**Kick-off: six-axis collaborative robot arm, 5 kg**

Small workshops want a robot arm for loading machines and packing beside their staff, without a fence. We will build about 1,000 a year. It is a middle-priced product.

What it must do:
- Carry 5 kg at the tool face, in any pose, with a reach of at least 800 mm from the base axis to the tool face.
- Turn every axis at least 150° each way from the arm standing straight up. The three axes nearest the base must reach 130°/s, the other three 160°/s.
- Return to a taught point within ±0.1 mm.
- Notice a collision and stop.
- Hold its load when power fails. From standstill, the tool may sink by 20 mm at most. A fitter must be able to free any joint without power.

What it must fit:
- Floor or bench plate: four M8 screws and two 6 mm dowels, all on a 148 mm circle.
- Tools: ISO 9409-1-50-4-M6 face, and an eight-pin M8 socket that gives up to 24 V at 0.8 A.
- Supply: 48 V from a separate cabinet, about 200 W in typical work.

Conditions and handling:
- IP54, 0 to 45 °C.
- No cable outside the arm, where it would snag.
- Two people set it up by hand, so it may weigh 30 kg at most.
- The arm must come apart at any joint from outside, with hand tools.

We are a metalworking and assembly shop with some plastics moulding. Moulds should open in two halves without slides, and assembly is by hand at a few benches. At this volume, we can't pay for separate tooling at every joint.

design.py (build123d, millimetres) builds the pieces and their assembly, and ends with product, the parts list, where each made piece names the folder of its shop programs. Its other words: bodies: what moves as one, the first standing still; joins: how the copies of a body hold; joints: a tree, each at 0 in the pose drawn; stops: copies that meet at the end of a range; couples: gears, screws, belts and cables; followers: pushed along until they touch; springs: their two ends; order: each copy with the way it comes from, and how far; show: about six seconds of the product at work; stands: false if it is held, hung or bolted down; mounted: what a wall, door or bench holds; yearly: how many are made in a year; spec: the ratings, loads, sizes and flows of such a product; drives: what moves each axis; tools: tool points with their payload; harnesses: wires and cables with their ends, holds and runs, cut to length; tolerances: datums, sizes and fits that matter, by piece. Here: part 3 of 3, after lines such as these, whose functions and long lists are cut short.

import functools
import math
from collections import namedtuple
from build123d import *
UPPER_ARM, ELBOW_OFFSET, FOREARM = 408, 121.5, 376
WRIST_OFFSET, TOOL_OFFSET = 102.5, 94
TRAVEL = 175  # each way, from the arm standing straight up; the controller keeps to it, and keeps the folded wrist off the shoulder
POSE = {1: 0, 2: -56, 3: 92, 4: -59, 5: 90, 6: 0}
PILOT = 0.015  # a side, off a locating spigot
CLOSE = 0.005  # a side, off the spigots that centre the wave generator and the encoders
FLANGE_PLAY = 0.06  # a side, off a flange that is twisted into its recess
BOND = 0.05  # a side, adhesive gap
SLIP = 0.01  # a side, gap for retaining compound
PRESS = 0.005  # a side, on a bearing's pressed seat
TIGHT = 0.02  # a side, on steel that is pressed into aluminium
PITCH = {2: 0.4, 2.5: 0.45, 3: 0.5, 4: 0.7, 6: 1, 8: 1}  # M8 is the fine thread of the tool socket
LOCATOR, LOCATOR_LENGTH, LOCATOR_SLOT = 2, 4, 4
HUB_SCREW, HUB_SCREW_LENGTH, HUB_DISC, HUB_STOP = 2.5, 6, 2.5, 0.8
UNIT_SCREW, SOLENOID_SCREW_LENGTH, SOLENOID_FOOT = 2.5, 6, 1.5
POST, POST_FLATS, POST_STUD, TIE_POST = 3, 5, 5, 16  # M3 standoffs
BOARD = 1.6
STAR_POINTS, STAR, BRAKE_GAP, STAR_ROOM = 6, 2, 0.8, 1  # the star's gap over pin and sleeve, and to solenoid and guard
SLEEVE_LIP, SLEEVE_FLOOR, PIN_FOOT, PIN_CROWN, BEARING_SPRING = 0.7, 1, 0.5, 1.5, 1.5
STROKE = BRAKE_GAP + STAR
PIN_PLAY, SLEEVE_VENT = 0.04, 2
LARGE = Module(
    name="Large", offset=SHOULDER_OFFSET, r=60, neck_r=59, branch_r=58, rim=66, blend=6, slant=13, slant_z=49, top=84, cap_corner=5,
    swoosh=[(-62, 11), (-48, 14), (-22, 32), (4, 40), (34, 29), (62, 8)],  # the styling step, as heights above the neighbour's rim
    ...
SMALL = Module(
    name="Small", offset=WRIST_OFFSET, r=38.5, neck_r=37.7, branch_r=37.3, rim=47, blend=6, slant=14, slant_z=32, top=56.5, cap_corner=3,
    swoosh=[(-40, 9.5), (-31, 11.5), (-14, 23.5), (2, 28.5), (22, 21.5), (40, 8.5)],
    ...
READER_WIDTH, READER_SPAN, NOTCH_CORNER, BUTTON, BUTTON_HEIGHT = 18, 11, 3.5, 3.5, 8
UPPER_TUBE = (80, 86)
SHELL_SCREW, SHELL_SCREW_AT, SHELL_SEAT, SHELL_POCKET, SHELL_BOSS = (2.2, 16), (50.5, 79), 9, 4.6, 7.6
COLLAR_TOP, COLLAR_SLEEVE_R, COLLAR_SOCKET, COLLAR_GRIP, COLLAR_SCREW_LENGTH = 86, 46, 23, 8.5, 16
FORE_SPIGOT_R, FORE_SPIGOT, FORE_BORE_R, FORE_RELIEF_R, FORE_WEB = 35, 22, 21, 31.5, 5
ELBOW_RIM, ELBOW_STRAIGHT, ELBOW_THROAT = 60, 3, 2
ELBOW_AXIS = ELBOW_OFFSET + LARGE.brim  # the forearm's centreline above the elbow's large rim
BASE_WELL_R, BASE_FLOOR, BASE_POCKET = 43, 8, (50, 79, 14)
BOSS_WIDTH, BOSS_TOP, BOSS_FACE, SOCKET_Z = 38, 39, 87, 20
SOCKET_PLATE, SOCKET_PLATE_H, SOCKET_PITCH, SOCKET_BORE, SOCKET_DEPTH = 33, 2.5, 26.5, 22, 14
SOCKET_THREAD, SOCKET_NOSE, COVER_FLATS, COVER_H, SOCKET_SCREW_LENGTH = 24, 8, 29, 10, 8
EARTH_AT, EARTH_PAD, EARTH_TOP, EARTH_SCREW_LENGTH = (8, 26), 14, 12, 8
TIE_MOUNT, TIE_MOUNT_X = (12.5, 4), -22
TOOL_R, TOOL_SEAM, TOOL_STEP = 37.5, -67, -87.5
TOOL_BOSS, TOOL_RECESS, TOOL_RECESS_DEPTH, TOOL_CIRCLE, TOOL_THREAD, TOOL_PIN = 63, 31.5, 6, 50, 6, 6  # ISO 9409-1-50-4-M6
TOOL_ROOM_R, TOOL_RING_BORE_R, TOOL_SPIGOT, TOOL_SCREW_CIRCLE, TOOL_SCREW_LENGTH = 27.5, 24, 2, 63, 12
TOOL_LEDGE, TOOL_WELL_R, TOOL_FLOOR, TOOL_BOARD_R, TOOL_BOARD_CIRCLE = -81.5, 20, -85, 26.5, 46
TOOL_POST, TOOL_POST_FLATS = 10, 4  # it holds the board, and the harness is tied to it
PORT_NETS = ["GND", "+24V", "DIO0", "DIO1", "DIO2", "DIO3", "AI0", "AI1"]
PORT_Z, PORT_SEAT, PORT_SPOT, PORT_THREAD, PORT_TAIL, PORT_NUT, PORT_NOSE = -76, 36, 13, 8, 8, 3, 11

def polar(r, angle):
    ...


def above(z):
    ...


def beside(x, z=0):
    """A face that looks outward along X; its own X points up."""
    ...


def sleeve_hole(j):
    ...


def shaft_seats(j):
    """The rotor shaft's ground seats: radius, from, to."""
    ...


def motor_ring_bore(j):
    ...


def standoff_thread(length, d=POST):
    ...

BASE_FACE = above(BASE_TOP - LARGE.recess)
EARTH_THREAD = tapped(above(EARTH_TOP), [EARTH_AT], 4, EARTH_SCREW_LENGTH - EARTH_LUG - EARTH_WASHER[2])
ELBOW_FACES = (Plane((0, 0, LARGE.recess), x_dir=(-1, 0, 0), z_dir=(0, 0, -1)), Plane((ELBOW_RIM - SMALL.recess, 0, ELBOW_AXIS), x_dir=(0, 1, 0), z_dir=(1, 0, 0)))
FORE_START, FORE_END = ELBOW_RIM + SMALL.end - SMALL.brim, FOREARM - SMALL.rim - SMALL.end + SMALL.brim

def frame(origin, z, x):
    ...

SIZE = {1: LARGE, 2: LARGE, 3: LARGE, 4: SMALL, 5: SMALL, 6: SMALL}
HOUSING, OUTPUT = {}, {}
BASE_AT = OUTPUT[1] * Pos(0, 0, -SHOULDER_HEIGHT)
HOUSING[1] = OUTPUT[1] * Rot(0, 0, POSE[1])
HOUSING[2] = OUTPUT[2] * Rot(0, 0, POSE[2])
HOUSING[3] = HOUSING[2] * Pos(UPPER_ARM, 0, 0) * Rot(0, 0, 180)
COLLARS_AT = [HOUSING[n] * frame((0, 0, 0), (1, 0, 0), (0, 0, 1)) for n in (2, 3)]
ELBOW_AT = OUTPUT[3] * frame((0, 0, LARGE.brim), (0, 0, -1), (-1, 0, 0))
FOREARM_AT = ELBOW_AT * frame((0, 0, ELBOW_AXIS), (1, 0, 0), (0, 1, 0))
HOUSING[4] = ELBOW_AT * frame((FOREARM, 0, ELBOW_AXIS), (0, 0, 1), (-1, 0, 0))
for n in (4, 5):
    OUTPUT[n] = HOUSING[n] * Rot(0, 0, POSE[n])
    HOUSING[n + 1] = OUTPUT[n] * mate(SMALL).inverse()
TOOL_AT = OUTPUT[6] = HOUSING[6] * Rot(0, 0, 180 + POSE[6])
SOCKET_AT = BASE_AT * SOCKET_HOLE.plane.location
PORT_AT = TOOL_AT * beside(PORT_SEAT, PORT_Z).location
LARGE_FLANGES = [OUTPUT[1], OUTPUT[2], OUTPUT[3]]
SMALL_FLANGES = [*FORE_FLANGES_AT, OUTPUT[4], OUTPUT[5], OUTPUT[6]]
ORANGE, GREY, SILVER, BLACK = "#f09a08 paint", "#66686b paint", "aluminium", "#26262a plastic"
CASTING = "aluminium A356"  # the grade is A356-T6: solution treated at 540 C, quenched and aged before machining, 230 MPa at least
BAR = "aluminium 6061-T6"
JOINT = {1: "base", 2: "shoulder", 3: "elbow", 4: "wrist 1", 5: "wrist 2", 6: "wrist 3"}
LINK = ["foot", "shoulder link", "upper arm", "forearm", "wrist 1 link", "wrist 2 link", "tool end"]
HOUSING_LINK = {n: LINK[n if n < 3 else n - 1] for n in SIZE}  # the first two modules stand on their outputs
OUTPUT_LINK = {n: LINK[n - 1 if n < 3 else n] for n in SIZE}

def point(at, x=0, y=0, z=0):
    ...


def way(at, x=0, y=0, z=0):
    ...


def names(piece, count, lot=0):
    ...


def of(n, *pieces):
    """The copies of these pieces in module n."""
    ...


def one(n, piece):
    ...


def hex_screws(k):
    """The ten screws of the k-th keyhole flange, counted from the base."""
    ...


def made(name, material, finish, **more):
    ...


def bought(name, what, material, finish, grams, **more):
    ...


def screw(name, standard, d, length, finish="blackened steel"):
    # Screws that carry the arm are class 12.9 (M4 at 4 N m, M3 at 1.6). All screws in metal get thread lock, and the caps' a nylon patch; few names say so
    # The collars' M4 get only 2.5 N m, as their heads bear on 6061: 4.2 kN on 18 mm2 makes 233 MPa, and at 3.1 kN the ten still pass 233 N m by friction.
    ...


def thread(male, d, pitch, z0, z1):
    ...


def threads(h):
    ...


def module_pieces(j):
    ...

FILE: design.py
PIECES = {
    **made("Base", CASTING, GREY),
    **made("Collar", BAR, SILVER),
    **made("Collar shell", "ABS", "#66686b plastic"),
    **made("Upper arm tube", BAR, ORANGE),
    **made("Elbow", CASTING, ORANGE),
    **made("Forearm flange", "aluminium 7075-T6", SILVER),
    **made("Forearm backing ring", "acetal (POM)", "black plastic", flexible=True, folder="small_sliding_ring"),
    **made("Forearm band", "rubber NBR", "#66686b rubber", folder="small_sealing_band"),
    **made("Forearm tube", BAR, ORANGE),
    **made("Tool ring", BAR, SILVER),
    **made("Tool flange", BAR, SILVER),
    **made("Tool board", "FR4", "green plastic"),
    **bought("Base socket", "square flange circular socket, 5 solder pins, with flange seal, 60 V 25 A, IP67", "brass", "#d8bc2c plastic", 40,
             threads=[thread(True, SOCKET_THREAD, 1, SOCKET_PLATE_H, SOCKET_PLATE_H + SOCKET_NOSE)]),
    **bought("Socket cover", "socket dust cover M24 x 1", "PA6", "#e2cc38 plastic", 5, threads=[thread(False, SOCKET_THREAD, 1, 0, SOCKET_NOSE + 0.5)]),
    **bought("Tool socket", "M8 panel socket, 8 pins, with leads, 30 V 1.5 A, IP67", "brass", "nickel", 6,
             threads=[thread(True, PORT_THREAD, 1, 0, -PORT_TAIL), thread(True, PORT_THREAD, 1, PORT_NUT, PORT_NUT + PORT_NOSE - 1.5)]),
    **bought("Tool socket cap", "knurled dust cap M8 x 1", "brass", "nickel", 2, threads=[thread(False, PORT_THREAD, 1, 0, PORT_NOSE - 1)]),
    **bought("Tie mount", "self-adhesive cable tie mount 12.5 x 12.5", "PA6", "white plastic", 0.3),
    **screw("Socket screw", "ISO10642", UNIT_SCREW, SOCKET_SCREW_LENGTH, "zinc steel"),
    **screw("Earth screw", "ISO4762", EARTH_THREAD.d, EARTH_SCREW_LENGTH, "zinc steel"),
    **bought("Earth lock washer", "serrated lock washer DIN 6798 A 4.3", "spring steel", "zinc steel", 0.2),
    **screw("Collar screw", "ISO4762", LARGE.face_screw, COLLAR_SCREW_LENGTH, "zinc steel"),
    "Collar shell screw": {"bought": f"TAPPING {SHELL_SCREW[0]}x{SHELL_SCREW[1]}", "finish": "zinc steel"},
    **screw("Locating screw", "ISO4762", LOCATOR, LOCATOR_LENGTH, "zinc steel"),
    **screw("Tool ring screw", "ISO10642", HUB_SCREW, TOOL_SCREW_LENGTH, "stainless steel"),
    **bought("Tool tie post", f"hexagon standoff M{UNIT_SCREW} x {TOOL_POST}, male and female", "brass", "nickel", 1.2,
             threads=[thread(True, UNIT_SCREW, PITCH[UNIT_SCREW], 0, -SOLENOID_SCREW_LENGTH), *threads(standoff_thread(TOOL_POST, UNIT_SCREW))]),
    **screw("Tool board screw", "ISO4762", UNIT_SCREW, SOLENOID_SCREW_LENGTH),
    **module_pieces(LARGE),
    **module_pieces(SMALL),
}

BODIES = {
    "foot": ["Base-1", "Base socket-1", "Socket cover-1", *names("Socket screw", 4), "Earth screw-1", "Earth lock washer-1", "Tie mount-1"],
    "shoulder link": [],
    "upper arm": [*names("Collar", 2), *names("Collar screw", 20), *names("Collar shell", 4), *names("Collar shell screw", 4), "Upper arm tube-1", "Locating screw-9", "Locating screw-10"],
    "forearm": ["Elbow-1", "Forearm tube-1", *names("Forearm flange", 2), *names("Forearm backing ring", 2), *names("Forearm band", 2),
                *hex_screws(4), *hex_screws(5), "Locating screw-4", "Locating screw-5"],
    "wrist 1 link": [],
    "wrist 2 link": [],
    "tool end": ["Tool ring-1", "Tool flange-1", "Tool board-1", "Tool socket-1", "Tool socket cap-1", *names("Tool ring screw", 10), *names("Tool board screw", 2), "Tool tie post-1"],
}
JOINS = [["Tie mount-1", "Base-1", "glue"],
         *([collar, "Upper arm tube-1", "glue"] for collar in names("Collar", 2)),  # both tubes cure in a jig that sets the axes parallel
         *([flange, "Forearm tube-1", "glue"] for flange in names("Forearm flange", 2)),
         *([shell, "Upper arm tube-1", "clamp"] for shell in names("Collar shell", 4)),
         *([f"Forearm band-{k}", f"Forearm backing ring-{k}", "press"] for k in (1, 2))]
FLANGE_NUMBER = {n: n if n < 4 else n + 2 for n in SIZE}
AXES, INNER_JOINTS, COUPLES, DRIVES, STOPS, FOLLOWERS, SPRINGS = [], [], [], [], [], [], []
for n, j in SIZE.items():
    rotor, star, pin, plunger = (f"{JOINT[n]} {part}" for part in ("rotor", "brake star", "brake pin", "brake plunger"))
    at = HOUSING[n]
    BODIES[HOUSING_LINK[n]] += of(
        n, "housing", "cap", "cap gasket", "sliding ring", "sealing band", "crossed roller outer ring", "flexspline", "gear O-ring", "bearing carrier", "lip seal",
        "front bearing outer ring", "rear bearing outer ring", "bearing wave washer", "motor stator", "end shield", "lead bush", "brake sleeve", "pin spring", "brake solenoid",
        "motor encoder reader", "output encoder reader", "drive board", "wire grommet", "tie post", "board standoff", "cap standoff", "cap screw", "gear screw",
        "shield screw with thread lock", "solenoid screw", "reader screw", "brake guard", "guard screw")
    BODIES[OUTPUT_LINK[n]] += of(n, "output flange", "shaft hub", "hollow shaft", "wire bush", "circular spline", "output O-ring", "crossed roller inner ring",
                                 "steady bearing inner ring", "output encoder ring", "ring set screw", "output screw", "hub screw")
    BODIES[OUTPUT_LINK[n]] += [*hex_screws(FLANGE_NUMBER[n]), f"Locating screw-{FLANGE_NUMBER[n]}"]
    BODIES[rotor] = of(n, "rotor shaft", "motor rotor", "wave generator", "wave generator screw with thread lock", "inner lip seal", "front bearing inner ring", "rear bearing inner ring",
                       "brake spacer", "friction washer", "brake spring", "circlip", "encoder hub", "hub set screw", "steady bearing outer ring", "motor encoder ring")
    BODIES[star], BODIES[pin], BODIES[plunger] = of(n, "brake star"), of(n, "brake pin"), of(n, "brake plunger")
    JOINS += [[*of(n, a, b), how] for a, b, how in (
        ("motor stator", "housing", "glue"), ("motor rotor", "rotor shaft", "glue"), ("hollow shaft", "shaft hub", "press"),
        ("front bearing inner ring", "rotor shaft", "press"), ("front bearing outer ring", "bearing carrier", "glue"),  # it takes the gear's thrust both ways
        ("rear bearing inner ring", "rotor shaft", "press"), ("circlip", "rotor shaft", "snap"), ("lead bush", "end shield", "press"), ("brake sleeve", "end shield", "press"),
        ("lip seal", "bearing carrier", "press"), ("inner lip seal", "wave generator", "press"),  # sold 0.2 over size and drawn at size
        ("motor encoder ring", "encoder hub", "glue"), ("steady bearing outer ring", "encoder hub", "press"),
        ("wire bush", "hollow shaft", "press"), ("wire grommet", "drive board", "snap"), ("sealing band", "sliding ring", "press"))]
    AXES.append({"name": JOINT[n], "type": "hinge", "on": LINK[n - 1], "moves": LINK[n], "at": point(at, z=j.outer_z), "axis": way(at, z=1),
                 "range": [-TRAVEL - POSE[n], TRAVEL - POSE[n]]})
    brake = at * Rot(0, 0, j.brake_angle) * Pos(j.pin_r, 0, 0)
    slide = {"type": "slide", "on": HOUSING_LINK[n], "axis": way(at, z=1), "range": [0, STROKE]}
    INNER_JOINTS += [{"name": rotor, "type": "hinge", "on": HOUSING_LINK[n], "moves": rotor, "at": point(at), "axis": way(at, z=1)},
                     # Dry, at a friction of 0.2 to 0.35, the star slips at 165 to 285 N m of the joint (wrist 22 to 39): over the load, and under the gear's momentary limit.
                     {"name": star, "type": "hinge", "on": rotor, "moves": star, "at": point(at, z=j.star_z + STAR / 2), "axis": way(at, z=1),
                      "holds_by": [of(n, "friction washer")[1], one(n, "brake star")]},
                     {"name": pin, "moves": pin, "at": point(brake, z=j.seat), **slide},
                     {"name": plunger, "moves": plunger, "at": point(brake, z=j.solenoid_z + j.solenoid[2] / 2), **slide,
                      "holds_by": of(n, "brake solenoid", "brake plunger")}]  # its current holds it down
    STOPS += [{"joint": plunger, "at": end, "between": of(n, "brake plunger", "brake solenoid")} for end in (0, STROKE)]
    # The spring's 2.9 N (wrist 1.8) lifts the pin 0.8 (0.7) into the star between two points, even at full speed.
    FOLLOWERS.append({"joint": pin, "between": of(n, "brake pin", "brake plunger"), "toward": 1})
    SPRINGS.append({"copy": one(n, "pin spring"), "from": [HOUSING_LINK[n], point(brake, z=j.pin_floor)], "to": [pin, point(brake, z=j.pin_top - PIN_CROWN)]})
    COUPLES.append({"follows": rotor, "drive": JOINT[n], "ratio": -j.ratio if n < 3 else j.ratio, "between": of(n, "wave generator", "circular spline"), "unit": True})
    # Rated is the motor's lasting torque less the seals' drag, through the gear and within its average limit: (1.65 - 0.1) x 121 x 0.7 and (0.26 - 0.05) x 101 x 0.65.
    DRIVES.append({"joint": JOINT[n], "by": of(n, "motor stator", "motor rotor"), "rated": j.rated, "peak": j.peak, "speed": j.speed, "brake": True})


# ---------------------------------------------------------------- order of assembly
def put(what, at=None, x=0, z=0):
    """A step: these copies come from so far along X or Z of a frame."""
    travel = abs(x + z)
    return {"put": what, "from": way(at, x / travel, 0, z / travel), "travel": travel} if at else {"put": what}


def board_steps(n):
    return [put(of(n, piece), HOUSING[n], z=60) for piece in ("drive board", "cap standoff")]


def module_steps(n):
    """A module is built on the bench; its board is screwed down later, once the harness is tied under it."""
    j, at = SIZE[n], HOUSING[n]
    length = j.top - j.front + 20
    front = lambda *pieces: put(of(n, *pieces), at, z=-length)
    rear = lambda *pieces: put(of(n, *pieces), at, z=length)
    lower, upper = ([washer] for washer in of(n, "friction washer"))
    branch_screws = {1: 2, 4: 5, 5: 6, 6: 7}
    return [
        put(of(n, "housing")), front("motor stator"),
        {"group": f"rotor set {n}", "steps": [
            put(of(n, "bearing carrier")), front("front bearing inner ring", "front bearing outer ring"), front("lip seal"), front("rotor shaft"),
            rear("motor rotor"), rear("rear bearing inner ring", "rear bearing outer ring")]},
        put([f"@rotor set {n}"], at, z=-length), front("gear O-ring"),
        front("flexspline", "crossed roller outer ring", "crossed roller inner ring", "circular spline", "wave generator"),
        front("gear screw"), front("wave generator screw with thread lock"), front("inner lip seal"),
        {"group": f"shield set {n}", "steps": [put(of(n, "end shield")), rear("brake sleeve"), rear("lead bush")]},
        rear("bearing wave washer"), put([f"@shield set {n}"], at, z=length), rear("shield screw with thread lock"),
        front("output O-ring"), front("output flange"), front("output screw"),
        {"group": f"wire shaft {n}", "steps": [put(of(n, "shaft hub")), rear("hollow shaft"), put(of(n, "wire bush"), at, z=-20)]},
        put([f"@wire shaft {n}"], at, z=-length), front("hub screw"),  # a fitting cone in the shaft's end opens the inner seal; the hub and the tool ring go on with flange sealant
        rear("pin spring"), rear("brake pin"), rear("brake spacer"), put(lower, at, z=length), rear("brake star"), put(upper, at, z=length), rear("brake spring"), rear("circlip"),
        {"group": f"encoder set {n}", "steps": [put(of(n, "encoder hub")), rear("steady bearing inner ring", "steady bearing outer ring"), rear("motor encoder ring")]},
        put([f"@encoder set {n}"], at, z=length), put(of(n, "hub set screw"), at, x=-8), rear("brake guard"), rear("guard screw"), rear("motor encoder reader"),
        rear("output encoder ring", "output encoder reader"), put(of(n, "ring set screw"), at, x=-8), rear("reader screw"),
        rear("brake solenoid", "brake plunger"), rear("solenoid screw"), rear("tie post"), rear("board standoff"),
        *([put(hex_screws(branch_screws[n]), at, x=20)] if n in branch_screws else [])]


def twist_on(group, steps, k, side):
    """The screw heads pass the keyholes of flange k, and a twist locks them; side 1: the group brings the flange, -1: the screws."""
    # The screws stand 1 mm loose for the twist and are then tightened with a spanner through the side gap; here they are home from the start
    at, j = [*LARGE_FLANGES, *SMALL_FLANGES][k - 1], LARGE if k < 4 else SMALL
    return [{"group": group, "steps": steps},
            {**put(["@" + group], at, z=30 * side), "turn": {"at": point(at), "axis": way(at, z=1), "angle": -side * j.twist}},
            put([f"Locating screw-{k}"], at, x=15)]


def collar_screws(k):
    """Five come in from each side of the tube."""
    return [{"put": names("Collar screw", 5, 2 * k + half), "path": [way(COLLARS_AT[k], z=45), way(COLLARS_AT[k], y=side * 60)]} for half, side in enumerate((1, -1))]


def close_up(n):
    # The slit ring opens; the closed band waits on its housing from the bench on, and is stretched into place
    at = HOUSING[n]
    return [{"put": of(n, "sliding ring"), "in_place": "opened"}, {"put": of(n, "sealing band"), "in_place": "opened"},
            put(of(n, "wire grommet"), at, z=20), put(of(n, "cap gasket"), at, z=60), put(of(n, "cap"), at, z=60), put(of(n, "cap screw"), at, z=20)]

ORDER = [
    put(["Base-1"]), put(["Tie mount-1"], BASE_AT, z=60), put(["Base socket-1"], SOCKET_AT, z=30), put(names("Socket screw", 4), SOCKET_AT, z=20),
    {"group": "earth screw", "steps": [put(["Earth screw-1"]), put(["Earth lock washer-1"], BASE_AT, z=-12)]}, put(["@earth screw"], BASE_AT, z=60),
    put(hex_screws(1), BASE_AT, z=20),
    *twist_on("module 1", module_steps(1), 1, 1),
    *twist_on("module 2", module_steps(2), 2, 1), *board_steps(1),
    {"group": "upper tube", "steps": [put(["Collar-1"]), put(["Upper arm tube-1"], COLLARS_AT[0], z=40), put(["Collar-2"], COLLARS_AT[0], z=40),
                                      put(["Locating screw-9"], COLLARS_AT[0], x=15), put(["Locating screw-10"], COLLARS_AT[1], x=15)]},
    put(["@upper tube"], COLLARS_AT[0], z=20), *collar_screws(0), *board_steps(2),
    {"group": "module 3", "steps": module_steps(3)}, put(["@module 3"], COLLARS_AT[0], z=20), *collar_screws(1), *board_steps(3),
    *twist_on("elbow casting", [put(["Elbow-1"]), put(hex_screws(3), ELBOW_AT, z=-20), put(hex_screws(4), ELBOW_AT, x=20)], 3, -1),
    *twist_on("forearm tube", [put(["Forearm flange-1"]), put(["Forearm tube-1"], FOREARM_AT, z=40), put(["Forearm flange-2"], FOREARM_AT, z=40)], 4, 1),
    *twist_on("module 4", module_steps(4), 5, -1), *board_steps(4),
    *twist_on("module 5", module_steps(5), 6, -1), *board_steps(5),
    *twist_on("module 6", module_steps(6), 7, -1), *board_steps(6),
    *twist_on("tool set", [put(["Tool flange-1"]), put(["Tool board-1"], TOOL_AT, z=30), put([*names("Tool board screw", 2), "Tool tie post-1"], TOOL_AT, z=30), put(["Tool socket-1"], PORT_AT, z=20),
                           put(["Tool ring-1"], TOOL_AT, z=20), put(names("Tool ring screw", 10), TOOL_AT, z=25), put(hex_screws(8), TOOL_AT, z=20)], 8, -1),
    *(step for n in SIZE for step in close_up(n)),
    *(put([f"Collar shell-{2 * k + half + 1}"], at * Rot(0, 0, 90 + 180 * half), x=70) for k, at in enumerate(COLLARS_AT) for half in (0, 1)),
    *(put([f"Collar shell screw-{2 * k + half + 1}"], at * Rot(0, 0, 90 + 180 * half), x=40) for k, at in enumerate(COLLARS_AT) for half in (0, 1)),
    {"put": names("Forearm backing ring", 2), "in_place": "opened"},
    {"put": names("Forearm band", 2), "in_place": "opened"},  # they wait on the tube, and are stretched into place
    put(["Socket cover-1"], SOCKET_AT, z=20), put(["Tool socket cap-1"], PORT_AT, z=20),
]


# ---------------------------------------------------------------- wiring
# +48V  from the cabinet (12 A slow fuse, stop relay, braking resistor): base socket, then terminal to terminal over the six drives to the tool board.
#       AWG16 runs as far as the wrist. Each wrist drive passes it on through a 5 A fuse; the tool board and each brake have one of 1 A.
# +12V  0.1 A, made on each drive, for its gate drivers.   +3V3  0.2 A, made on each board, for the processor, CAN and both encoders.
# +24V  0.8 A, made on the tool board, for the M8 port.    CAN runs beside the 48 V pair, and ends in 120 ohms on the tool board.
# On each drive: bridge, J5, motor leads; low-side switch, J6, brake leads (no power: the pin springs in); J7 motor encoder; J8 output encoder.
# A brake takes 0.75 A for 0.1 s; its switch then chops, by the measured supply, to 0.15 A (wrist 0.14).
# The units' leads are plugged in before the board goes down, and their slack lies in a loop under it, outside the brake guard: length and way.
LOOPS = {
    LARGE: {"J5": (90, [(-35.5, 0, 42), (-35, 10, 44), (-33, 18, 35), (-42, 29, 35), (-42.5, 27, 56)]),
            "J6": (74, [(10, 32, 37), (16, 42, 35), (26, 36, 35), (31, 24, 39), (20, 26, 45), (13, 31, 50)]),
            "J7": (66, [(12, -40, 38), (24, -35, 35), (33, -25, 38), (19, -30, 46)]),
            "J8": (60, [(6, -28, 47), (17, -26, 48), (34, -13, 46), (36, -21, 46), (27, -23, 49)])},
    SMALL: {"J5": (72, [(-19, -7, 31), (-20, -18, 31), (-24, -19, 17), (-26, -8, 16.6), (-20.3, 0, 16.6)]),
            "J6": (60, [(5, 21, 22), (12, 19, 18), (20, 20, 17), (28, 14, 20), (25, 17, 28), (14, 17, 23), (7.7, 17, 23)]),
            "J7": (58, [(6, -23, 22), (13, -17, 19), (24, -11, 19), (26, -16, 22), (15, -19, 23), (8, -19, 26)]),
            "J8": (50, [(3, -20, 29), (1, -27, 29), (5, -31, 25), (10, -22, 26), (19, -11, 24), (21, -13, 27)])},
}


def points(at, *places):
    return [point(at, *place) for place in places]


# One end of a link's harness: the supply pair and the bus pair (each an end, a length and a way), where they join, and the bundle's way on.
Side = namedtuple("Side", "supply bus fork onward")


def shaft_side(n):
    """From a drive's inner sockets through the grommet that grips them, and down its hollow shaft."""
    j, at, grommet = SIZE[n], HOUSING[n], one(n, "wire grommet")
    top, (supply, bus) = j.board_z + BOARD, j.shaft_tails
    board = {"board": one(n, "drive board"), **({"after": one(n, "cap standoff")} if n < 3 else {})}
    return Side(({**board, "ref": "J2", "out": way(at, y=1)}, supply, points(at, (0, -2 * j.bundle, top + 2 * j.bundle))),
                ({**board, "ref": "J4", "fitted_in_place": j is SMALL}, bus, points(at, (0, j.sockets["J4"][1] / 2, top + 12))),
                {"by": grommet, "at": point(at, z=j.board_z + BOARD / 2), "along": way(at, z=1), "after": grommet}, points(at, (0, 0, j.front + 6)))


def branch_side(n, z=0, wires=None):
    """From a drive's outer sockets through its notch to the tie post, and out of the branch's window at height z; wires: the module whose size they have."""
    j, at, board = SIZE[n], HOUSING[n], one(n, "drive board")
    x, top, (supply, bus), bundle = j.room_r - 3, j.board_z + BOARD, j.branch_tails, (wires or j).bundle
    tied, plugged = {"after": f"@module {n}"} if n > 2 else {}, {"after": one(n, "cap standoff")}
    terminal = {"board": board, "ref": "J1", **plugged}
    if j is SMALL and wires is LARGE:  # a wrist drive's terminal clamps AWG16 bare, without ferrules
        terminal, supply = {**terminal, "by": "screw"}, j.bare_tail
    return Side((terminal, supply, points(at, (x - 3, 3, top + 1.5))),
                ({"board": board, "ref": "J3", **plugged}, bus, points(at, (j.sockets["J3"][0] + 6, j.sockets["J3"][1], top + 12), (x - 1, -4, top))),
                {"tie": one(n, "tie post"), "at": point(at, j.pilot_r + 0.65 * bundle, 0, j.deck + TIE_POST - 5), "along": way(at, z=1), **tied},
                points(at, (x, 0, z + 9), (x + 4, 0, z + 2)))


def taped(on, at, x, z, after):
    return {"by": "tape", "on": on, "at": point(at, x, 0, z), "along": way(at, z=1), "after": after}


def base_side():
    # These wires are soldered with the earth wire, before the socket goes in, and only threaded at the harness's step
    pins = lambda y: {"on": "Base socket-1", "by": "solder", "at": point(BASE_AT, SOCKET_DEPTH - BOSS_FACE, y, SOCKET_Z + 1), "out": way(BASE_AT, 1), "row": way(BASE_AT, z=1), "pitch": 5}
    tie = {"tie": "Tie mount-1", "at": point(BASE_AT, TIE_MOUNT_X, 0, BASE_FLOOR + TIE_MOUNT[1] + 2.7), "along": way(BASE_AT, 1), "after": "@earth screw"}
    return Side(*((pins(y), 54, points(BASE_AT, (-BASE_WELL_R, y / 2, SOCKET_Z))) for y in (-4, 4)), tie, points(BASE_AT, (-3, 0, SOCKET_Z + 4)))


def tool_side():
    """A free half turn round the axis shares the last joint's twist with the hollow shaft, and lets the tool end be plugged on and tied while it is held off."""
    tie = {"tie": "Tool tie post-1", "at": point(TOOL_AT, (TOOL_POST_FLATS + SMALL.bundle - TOOL_BOARD_CIRCLE) / 2 + 0.2, 0, TOOL_LEDGE + BOARD + TOOL_POST - 3), "along": way(TOOL_AT, y=1)}
    return Side(({"board": "Tool board-1", "ref": "J1"}, 43, points(TOOL_AT, (-2, 14, -63), (-14, 15, -68))),
                ({"board": "Tool board-1", "ref": "J3"}, 52, points(TOOL_AT, (-3, -10, -68), (-10, 0, -73), (-15, 9, -73))),
                tie, points(TOOL_AT, (-16, -14, -70), (-4, -21, -65), (9, -16, -66), (8, -5, -70), (1, 0, -65)))


def link_harness(name, after, size, amps, length, first, second, between=(), feed="+48V", through=()):
    """The red and black supply pair and the blue and white bus pair, from one board to the next; between: holds on the way, each with the length and way beyond it."""
    # Through a joint the two supply wires lie loose beside the twisted bus pair, with no cover, so that each twists by itself.
    # The grommets go in with every axis at mid-travel and the wires untwisted; each joint then winds them 175 degrees either way.
    ends, holds = {}, {f"hold {k}": hold for k, (hold, *beyond) in enumerate(between, 1)}
    middle = [item for name, (hold, *beyond) in zip(holds, between) for item in (name, *beyond)]
    runs = [["in", length, *first.onward, *through, *middle, *second.onward[::-1], "out"]]
    for fork, side in (("in", first), ("out", second)):
        holds[fork] = side.fork
        for pair, (end, tail, along) in (("supply", side.supply), ("bus", side.bus)):
            ends[f"{pair} {fork}"] = end
            runs.append({"via": [f"{pair} {fork}", tail, *along, fork], "cover": "twisted"})
    cores = [(feed, "supply", 1, size + " silicone red", amps), ("GND", "supply", 2, size + " silicone black", amps),
             ("CANH", "bus", 1, "AWG26 flex white, twisted pair", 0.05), ("CANL", "bus", 2, "AWG26 flex blue, twisted pair", 0.05)]
    return {"name": name + " harness", "after": after, "ends": ends, "holds": holds, "runs": runs,
            "wires": [[net, f"{pair} in.{pin}", f"{pair} out.{pin}", wire, current] for net, pair, pin, wire, current in cores]}


def leads(n):
    """The motor's, the brake's and the encoders' own leads."""
    j, at = SIZE[n], HOUSING[n]
    brake, reader = at * Rot(0, 0, j.brake_angle), at * Rot(0, 0, j.reader_angle)
    phase, fine = ("AWG16 PTFE", 10) if j is LARGE else ("AWG22 PTFE", 2.5), ("AWG30 PTFE", 0.05)
    units = [("motor stator", "J5", at * frame((*polar(*j.lead), j.core_end + j.winding), (0, 0, 1), (0, 1, 0)), phase, {"MOT_U": "red", "MOT_V": "yellow", "MOT_W": "black"}),
             ("brake solenoid", "J6", brake * frame((j.pin_r, -j.solenoid[1] / 2, j.solenoid_z + 3), (0, -1, 0), (1, 0, 0)), fine, {"BRAKE_FEED": "red", "BRAKE": "blue"}),
             ("motor encoder reader", "J7", reader * frame((j.reader_r, READER_WIDTH / 2, j.encoder_z), (0, 1, 0), (-1, 0, 0)), fine,
              {"+3V3": "red", "GND": "black", "ENC_A": "green", "ENC_B": "white", "ENC_Z": "yellow"}),
             ("output encoder reader", "J8", reader * frame((j.encoder_r + 4, READER_WIDTH / 2, j.absolute_z + 1), (0, 1, 0), (-1, 0, 0)), fine,
              {"+3V3": "red", "GND": "black", "SSI_CLK": "green", "SSI_DATA": "white"})]
    return [{"name": f"{JOINT[n].capitalize()} {piece} leads", "after": one(n, "board standoff"),
             "ends": {"a": {"on": one(n, piece), "by": "lead", "at": point(root), "out": way(root, z=1), "row": way(root, 1), "pitch": 0.22 * j.lead_hole if ref == "J5" else 0.8},
                      "b": {"board": one(n, "drive board"), "ref": ref, "fitted_in_place": ref == "J5"}},
             "runs": [{"via": ["a", LOOPS[j][ref][0], *points(at, *LOOPS[j][ref][1]), "b"], "dressed": True, **({"cover": "sleeve"} if ref == "J5" else {})}],
             "wires": [[net, f"a.{pin}", f"b.{pin}", f"{size} {colour}", amps] for pin, (net, colour) in enumerate(cores.items(), 1)]}
            for piece, ref, root, (size, amps), cores in units]


FUSED = "+48V_OUT>+48V"
PORT_COLOURS = ["white", "brown", "green", "yellow", "grey", "pink", "blue", "red"]  # DIN 47100
HARNESSES = [
    link_harness("Foot", "@module 1", "AWG16", 12, 190, base_side(), shaft_side(1)),
    link_harness("Shoulder", "@module 2", "AWG16", 10, 200, branch_side(1), shaft_side(2)),
    link_harness("Upper arm", "@upper tube", "AWG16", 8, 118, branch_side(2, 18), branch_side(3, 18),
                 [(taped("Upper arm tube-1", COLLARS_AT[0], UPPER_TUBE[0] / 2 - 3, k * UPPER_ARM / 3, "@upper tube"), beyond) for k, beyond in ((1, 138), (2, 118))]),
    # Elbow and forearm are threaded over the loose wires, which twist all the way to the first wrist's tie post.
    link_harness("Forearm", one(3, "cap standoff"), "AWG16", 5, 535, shaft_side(3), branch_side(4, 8, LARGE),
                 through=[*points(ELBOW_AT, (0, 0, 22), (14, 0, ELBOW_AXIS), (ELBOW_RIM, 0, ELBOW_AXIS + 4)), point(HOUSING[4], SMALL.rim + 20, 0, 6)]),
    link_harness("Wrist 1", "@module 5", "AWG22", 4, 142, shaft_side(4), branch_side(5), feed=FUSED),
    link_harness("Wrist 2", "@module 6", "AWG22", 2.5, 142, shaft_side(5), branch_side(6), feed=FUSED),
    link_harness("Tool", one(6, "cap standoff"), "AWG22", 0.6, 175, shaft_side(6), tool_side(), feed=FUSED + "_IN"),
    *(harness for n in SIZE for harness in leads(n)),
    {"name": "Earth", "after": "Tie mount-1",  # soldered on while the socket is held off the base
     "ends": {"a": {"on": "Base socket-1", "by": "solder", "at": point(BASE_AT, SOCKET_DEPTH - BOSS_FACE, 0, SOCKET_Z - 5), "out": way(BASE_AT, 1)},
              "b": {"on": "Base-1", "by": "ring M4", "at": point(BASE_AT, *EARTH_AT, EARTH_TOP), "out": way(BASE_AT, 0, -1), "row": way(BASE_AT, z=1), "after": "Socket screw-1"}},
     "runs": [["a", 130, *points(BASE_AT, (-BASE_WELL_R, 2, SOCKET_Z - 5), (-30, 24, 12), (-15, 24, 12), (-2, 3, 11)), "b"]], "wires": [["PE", "a.1", "b.1", "AWG16 silicone green-yellow"]]},
    {"name": "Tool port leads", "after": "Tool socket-1",
     "ends": {"a": {"on": "Tool socket-1", "by": "lead", "at": point(PORT_AT, z=-PORT_TAIL), "out": way(PORT_AT, z=-1), "row": way(TOOL_AT, y=1), "pitch": 0.8},
              "b": {"board": "Tool board-1", "ref": "J2", "fitted_in_place": True}},
     "runs": [["a", 28, point(TOOL_AT, 15, 0, TOOL_SEAM), "b"]],
     "wires": [[net, f"a.{pin}", f"b.{pin}", f"AWG28 PTFE {colour}", 0.8 if pin < 3 else 0.1] for pin, (net, colour) in enumerate(zip(PORT_NETS, PORT_COLOURS), 1)]},
]


# ---------------------------------------------------------------- sizes that are held closely
LENGTH_BAND = 0.05  # plus or minus


def fit(d, z, size, **more):
    return {"at": [0, d / 2, z], "size": size, **more}


def recess_fit(j, plane):
    return {"at": point(plane.location, -j.flange_r, 0, j.recess / 2), "size": "H8"}


def spigot_fit(j, face, **more):
    return fit(2 * (j.flange_r - FLANGE_PLAY), face + j.recess / 2, "h8", **more)


def module_lengths(j):
    """Faces (r, z) that are held along the axis, each from the first of its piece."""
    # With two bearings' widths, the friction washer and the plunger, the star's 0.8 and 1 mm gaps stray 0.55 at the worst, and the wave washer's 1.5 mm room 0.32.
    return {"housing": [(j.gear_r - 1, j.shoulder), (j.pilot_r + 2, j.seat), (j.ring_r + 1, j.end)],
            "bearing carrier": [(j.gear_r - 1, j.shoulder), (j.gear_r - 1, j.carrier_z), (j.front_bearing[1] / 2 - 0.5, j.bearing_z + j.front_bearing[2])],
            "rotor shaft": [(j.front_bearing[0] / 2 + 0.5, j.bearing_z), (j.rear_bearing[0] / 2 + 0.5, j.rear_z)],
            "brake spacer": [(j.rear_bearing[0] / 2 + 1, j.rear_z + j.rear_bearing[2]), (j.spacer_r - 1, j.star_z - j.lining[1])],
            "end shield": [(j.pilot_r + 2, j.seat), (j.pilot_r + 2, j.deck), (j.rear_bearing[1] / 2 - 0.7, j.rear_z + j.rear_bearing[2] + BEARING_SPRING)],
            "brake sleeve": [(j.sleeve / 2 + 0.5, j.deck), (j.sleeve / 2, j.pin_top)],
            "output flange": [(j.spline_r - 0.6, j.spline_z), (j.disc_r + 2, j.front), (j.flange_r - 1, j.lip)]}


def module_tolerances(j):
    front, rear, hub, true = j.bearing_z + j.front_bearing[2] / 2, j.rear_z + j.rear_bearing[2] / 2, j.spline_z - 2, {"position": 0.03}
    features = {"housing": [fit(2 * j.gear_r, j.hat_z, "H7"), fit(2 * (j.stator_r + BOND), j.core_z, "H7"), fit(2 * j.pilot_r, j.seat - 1, "H7"), recess_fit(j, beside(j.face))],
                "bearing carrier": [fit(2 * (j.hat_r - CLOSE), j.carrier_z - 0.5, "h6"), fit(j.front_bearing[1] + 2 * SLIP, front, "JS6", **true), fit(j.seal[1], j.seal_z + 2, "H8")],
                "end shield": [fit(j.rear_bearing[1], rear, "H7"), fit(2 * (j.pilot_r - PILOT), j.seat - 1, "h7"), {"at": [*sleeve_hole(j).spots[0], j.seat], "size": "H7"}],
                "rotor shaft": [fit(2 * r, z0 + 1.5, "h8" if name == "seal" else "js5") for name, (r, z0, z1) in shaft_seats(j).items()],
                "output flange": [spigot_fit(j, j.front, ra=0.8), fit(2 * (j.spline_r + PILOT), j.spline_z + 1, "H7"), fit(2 * j.hub_boss_r, hub, "H7")],
                "shaft hub": [fit(2 * (j.hub_boss_r - PILOT), hub, "h7"), fit(j.tube[1] - 2 * (CLOSE + TIGHT), hub, "H7")],
                "hollow shaft": [fit(j.tube[1] - 2 * CLOSE, 0, "js6")],
                "encoder hub": [fit(j.tail, j.tail_z + 2, "H7"), fit(j.steady[1] - 2 * PRESS, j.encoder_z + 2, "JS6"), fit(motor_ring_bore(j) - 2 * SLIP, j.encoder_z + 2, "h7")],
                "brake sleeve": [fit(j.pin, j.seat, "H8"), fit(j.sleeve + 2 * TIGHT, j.seat, "js7")],
                "brake pin": [fit(j.pin - 2 * PIN_PLAY, j.seat, "h7")]}
    held = {piece: {"features": fits} for piece, fits in features.items()}
    for piece, (datum, *faces) in module_lengths(j).items():
        entry = held.setdefault(piece, {"features": []})
        entry["datums"] = [[0, -datum[0], datum[1]], *(fit["at"] for fit in entry["features"][:1])]
        entry["features"] += [{"at": [0, -r, z], "place": LENGTH_BAND} for r, z in faces]
    return {f"{j.name} {piece}": entry for piece, entry in held.items()}


TOLERANCES = {**module_tolerances(LARGE), **module_tolerances(SMALL),
              "Base": {"features": [recess_fit(LARGE, BASE_FACE)]},
              "Elbow": {"features": [recess_fit(j, plane) for j, plane in zip((LARGE, SMALL), ELBOW_FACES)]},
              "Collar": {"features": [spigot_fit(LARGE, LARGE.face), fit(UPPER_TUBE[1] + 2 * BOND, COLLAR_TOP - 10, "H8")]},
              "Upper arm tube": {"features": [fit(UPPER_TUBE[1], COLLAR_TOP - 10, "h9")]},
              "Forearm flange": {"features": [spigot_fit(SMALL, SMALL.front), fit(2 * (FORE_SPIGOT_R - BOND), SMALL.end + 10, "h8")]},
              "Forearm tube": {"features": [fit(2 * FORE_SPIGOT_R, z, "H9") for z in (FORE_START + 10, FORE_END - 10)]},
              "Tool ring": {"features": [recess_fit(SMALL, above(SMALL.front)), fit(2 * (TOOL_ROOM_R - PILOT), TOOL_SEAM - 1, "h8")]},
              "Tool flange": {"general": "ISO 2768-mK",
                              "features": [fit(TOOL_RECESS, 3 - TOOL_OFFSET, "H7"), fit(TOOL_BOSS, 3 - TOOL_OFFSET, "h8"), fit(2 * TOOL_ROOM_R, TOOL_SEAM - 1, "H8")]}}

product = {
    "name": "Six-axis collaborative robot arm, 5 kg",
    "yearly": 1000,
    "pieces": PIECES,
    "bodies": BODIES,
    "joins": JOINS,
    "joints": AXES + INNER_JOINTS,
    "stops": STOPS,
    "couples": COUPLES,
    "followers": FOLLOWERS,
    "springs": SPRINGS,
    "drives": DRIVES,
    "tools": [{"on": "Tool flange-1", "at": point(TOOL_AT, z=-TOOL_OFFSET), "payload_kg": 5}],
    "harnesses": HARNESSES,
    "tolerances": TOLERANCES,
    "order": ORDER,
    "show": [{"move": {"base": -50, "shoulder": 85, "elbow": 15, "wrist 1": 105}, "seconds": 1.4},
             {"move": {"shoulder": 40, "elbow": -10, "wrist 1": 35, "wrist 3": -90}, "seconds": 0.9},
             {"move": {"base": 130, "wrist 2": -90, "wrist 3": 90}, "seconds": 1.8},
             {"move": {"shoulder": 95, "elbow": -5, "wrist 1": 95, "wrist 2": 0}, "seconds": 1.1},
             {"move": {name: 0 for name in JOINT.values()}, "seconds": 1.5}],
    "stands": False,
    "mounted": ["Base-1"],
    "spec": {"grams": 24000, "volts": 48, "watts": 200, "ip": 54, "celsius": [0, 45], "mates": [["Tool flange-1", "PCD 50"], ["Base-1", "PCD 148"]]},
}
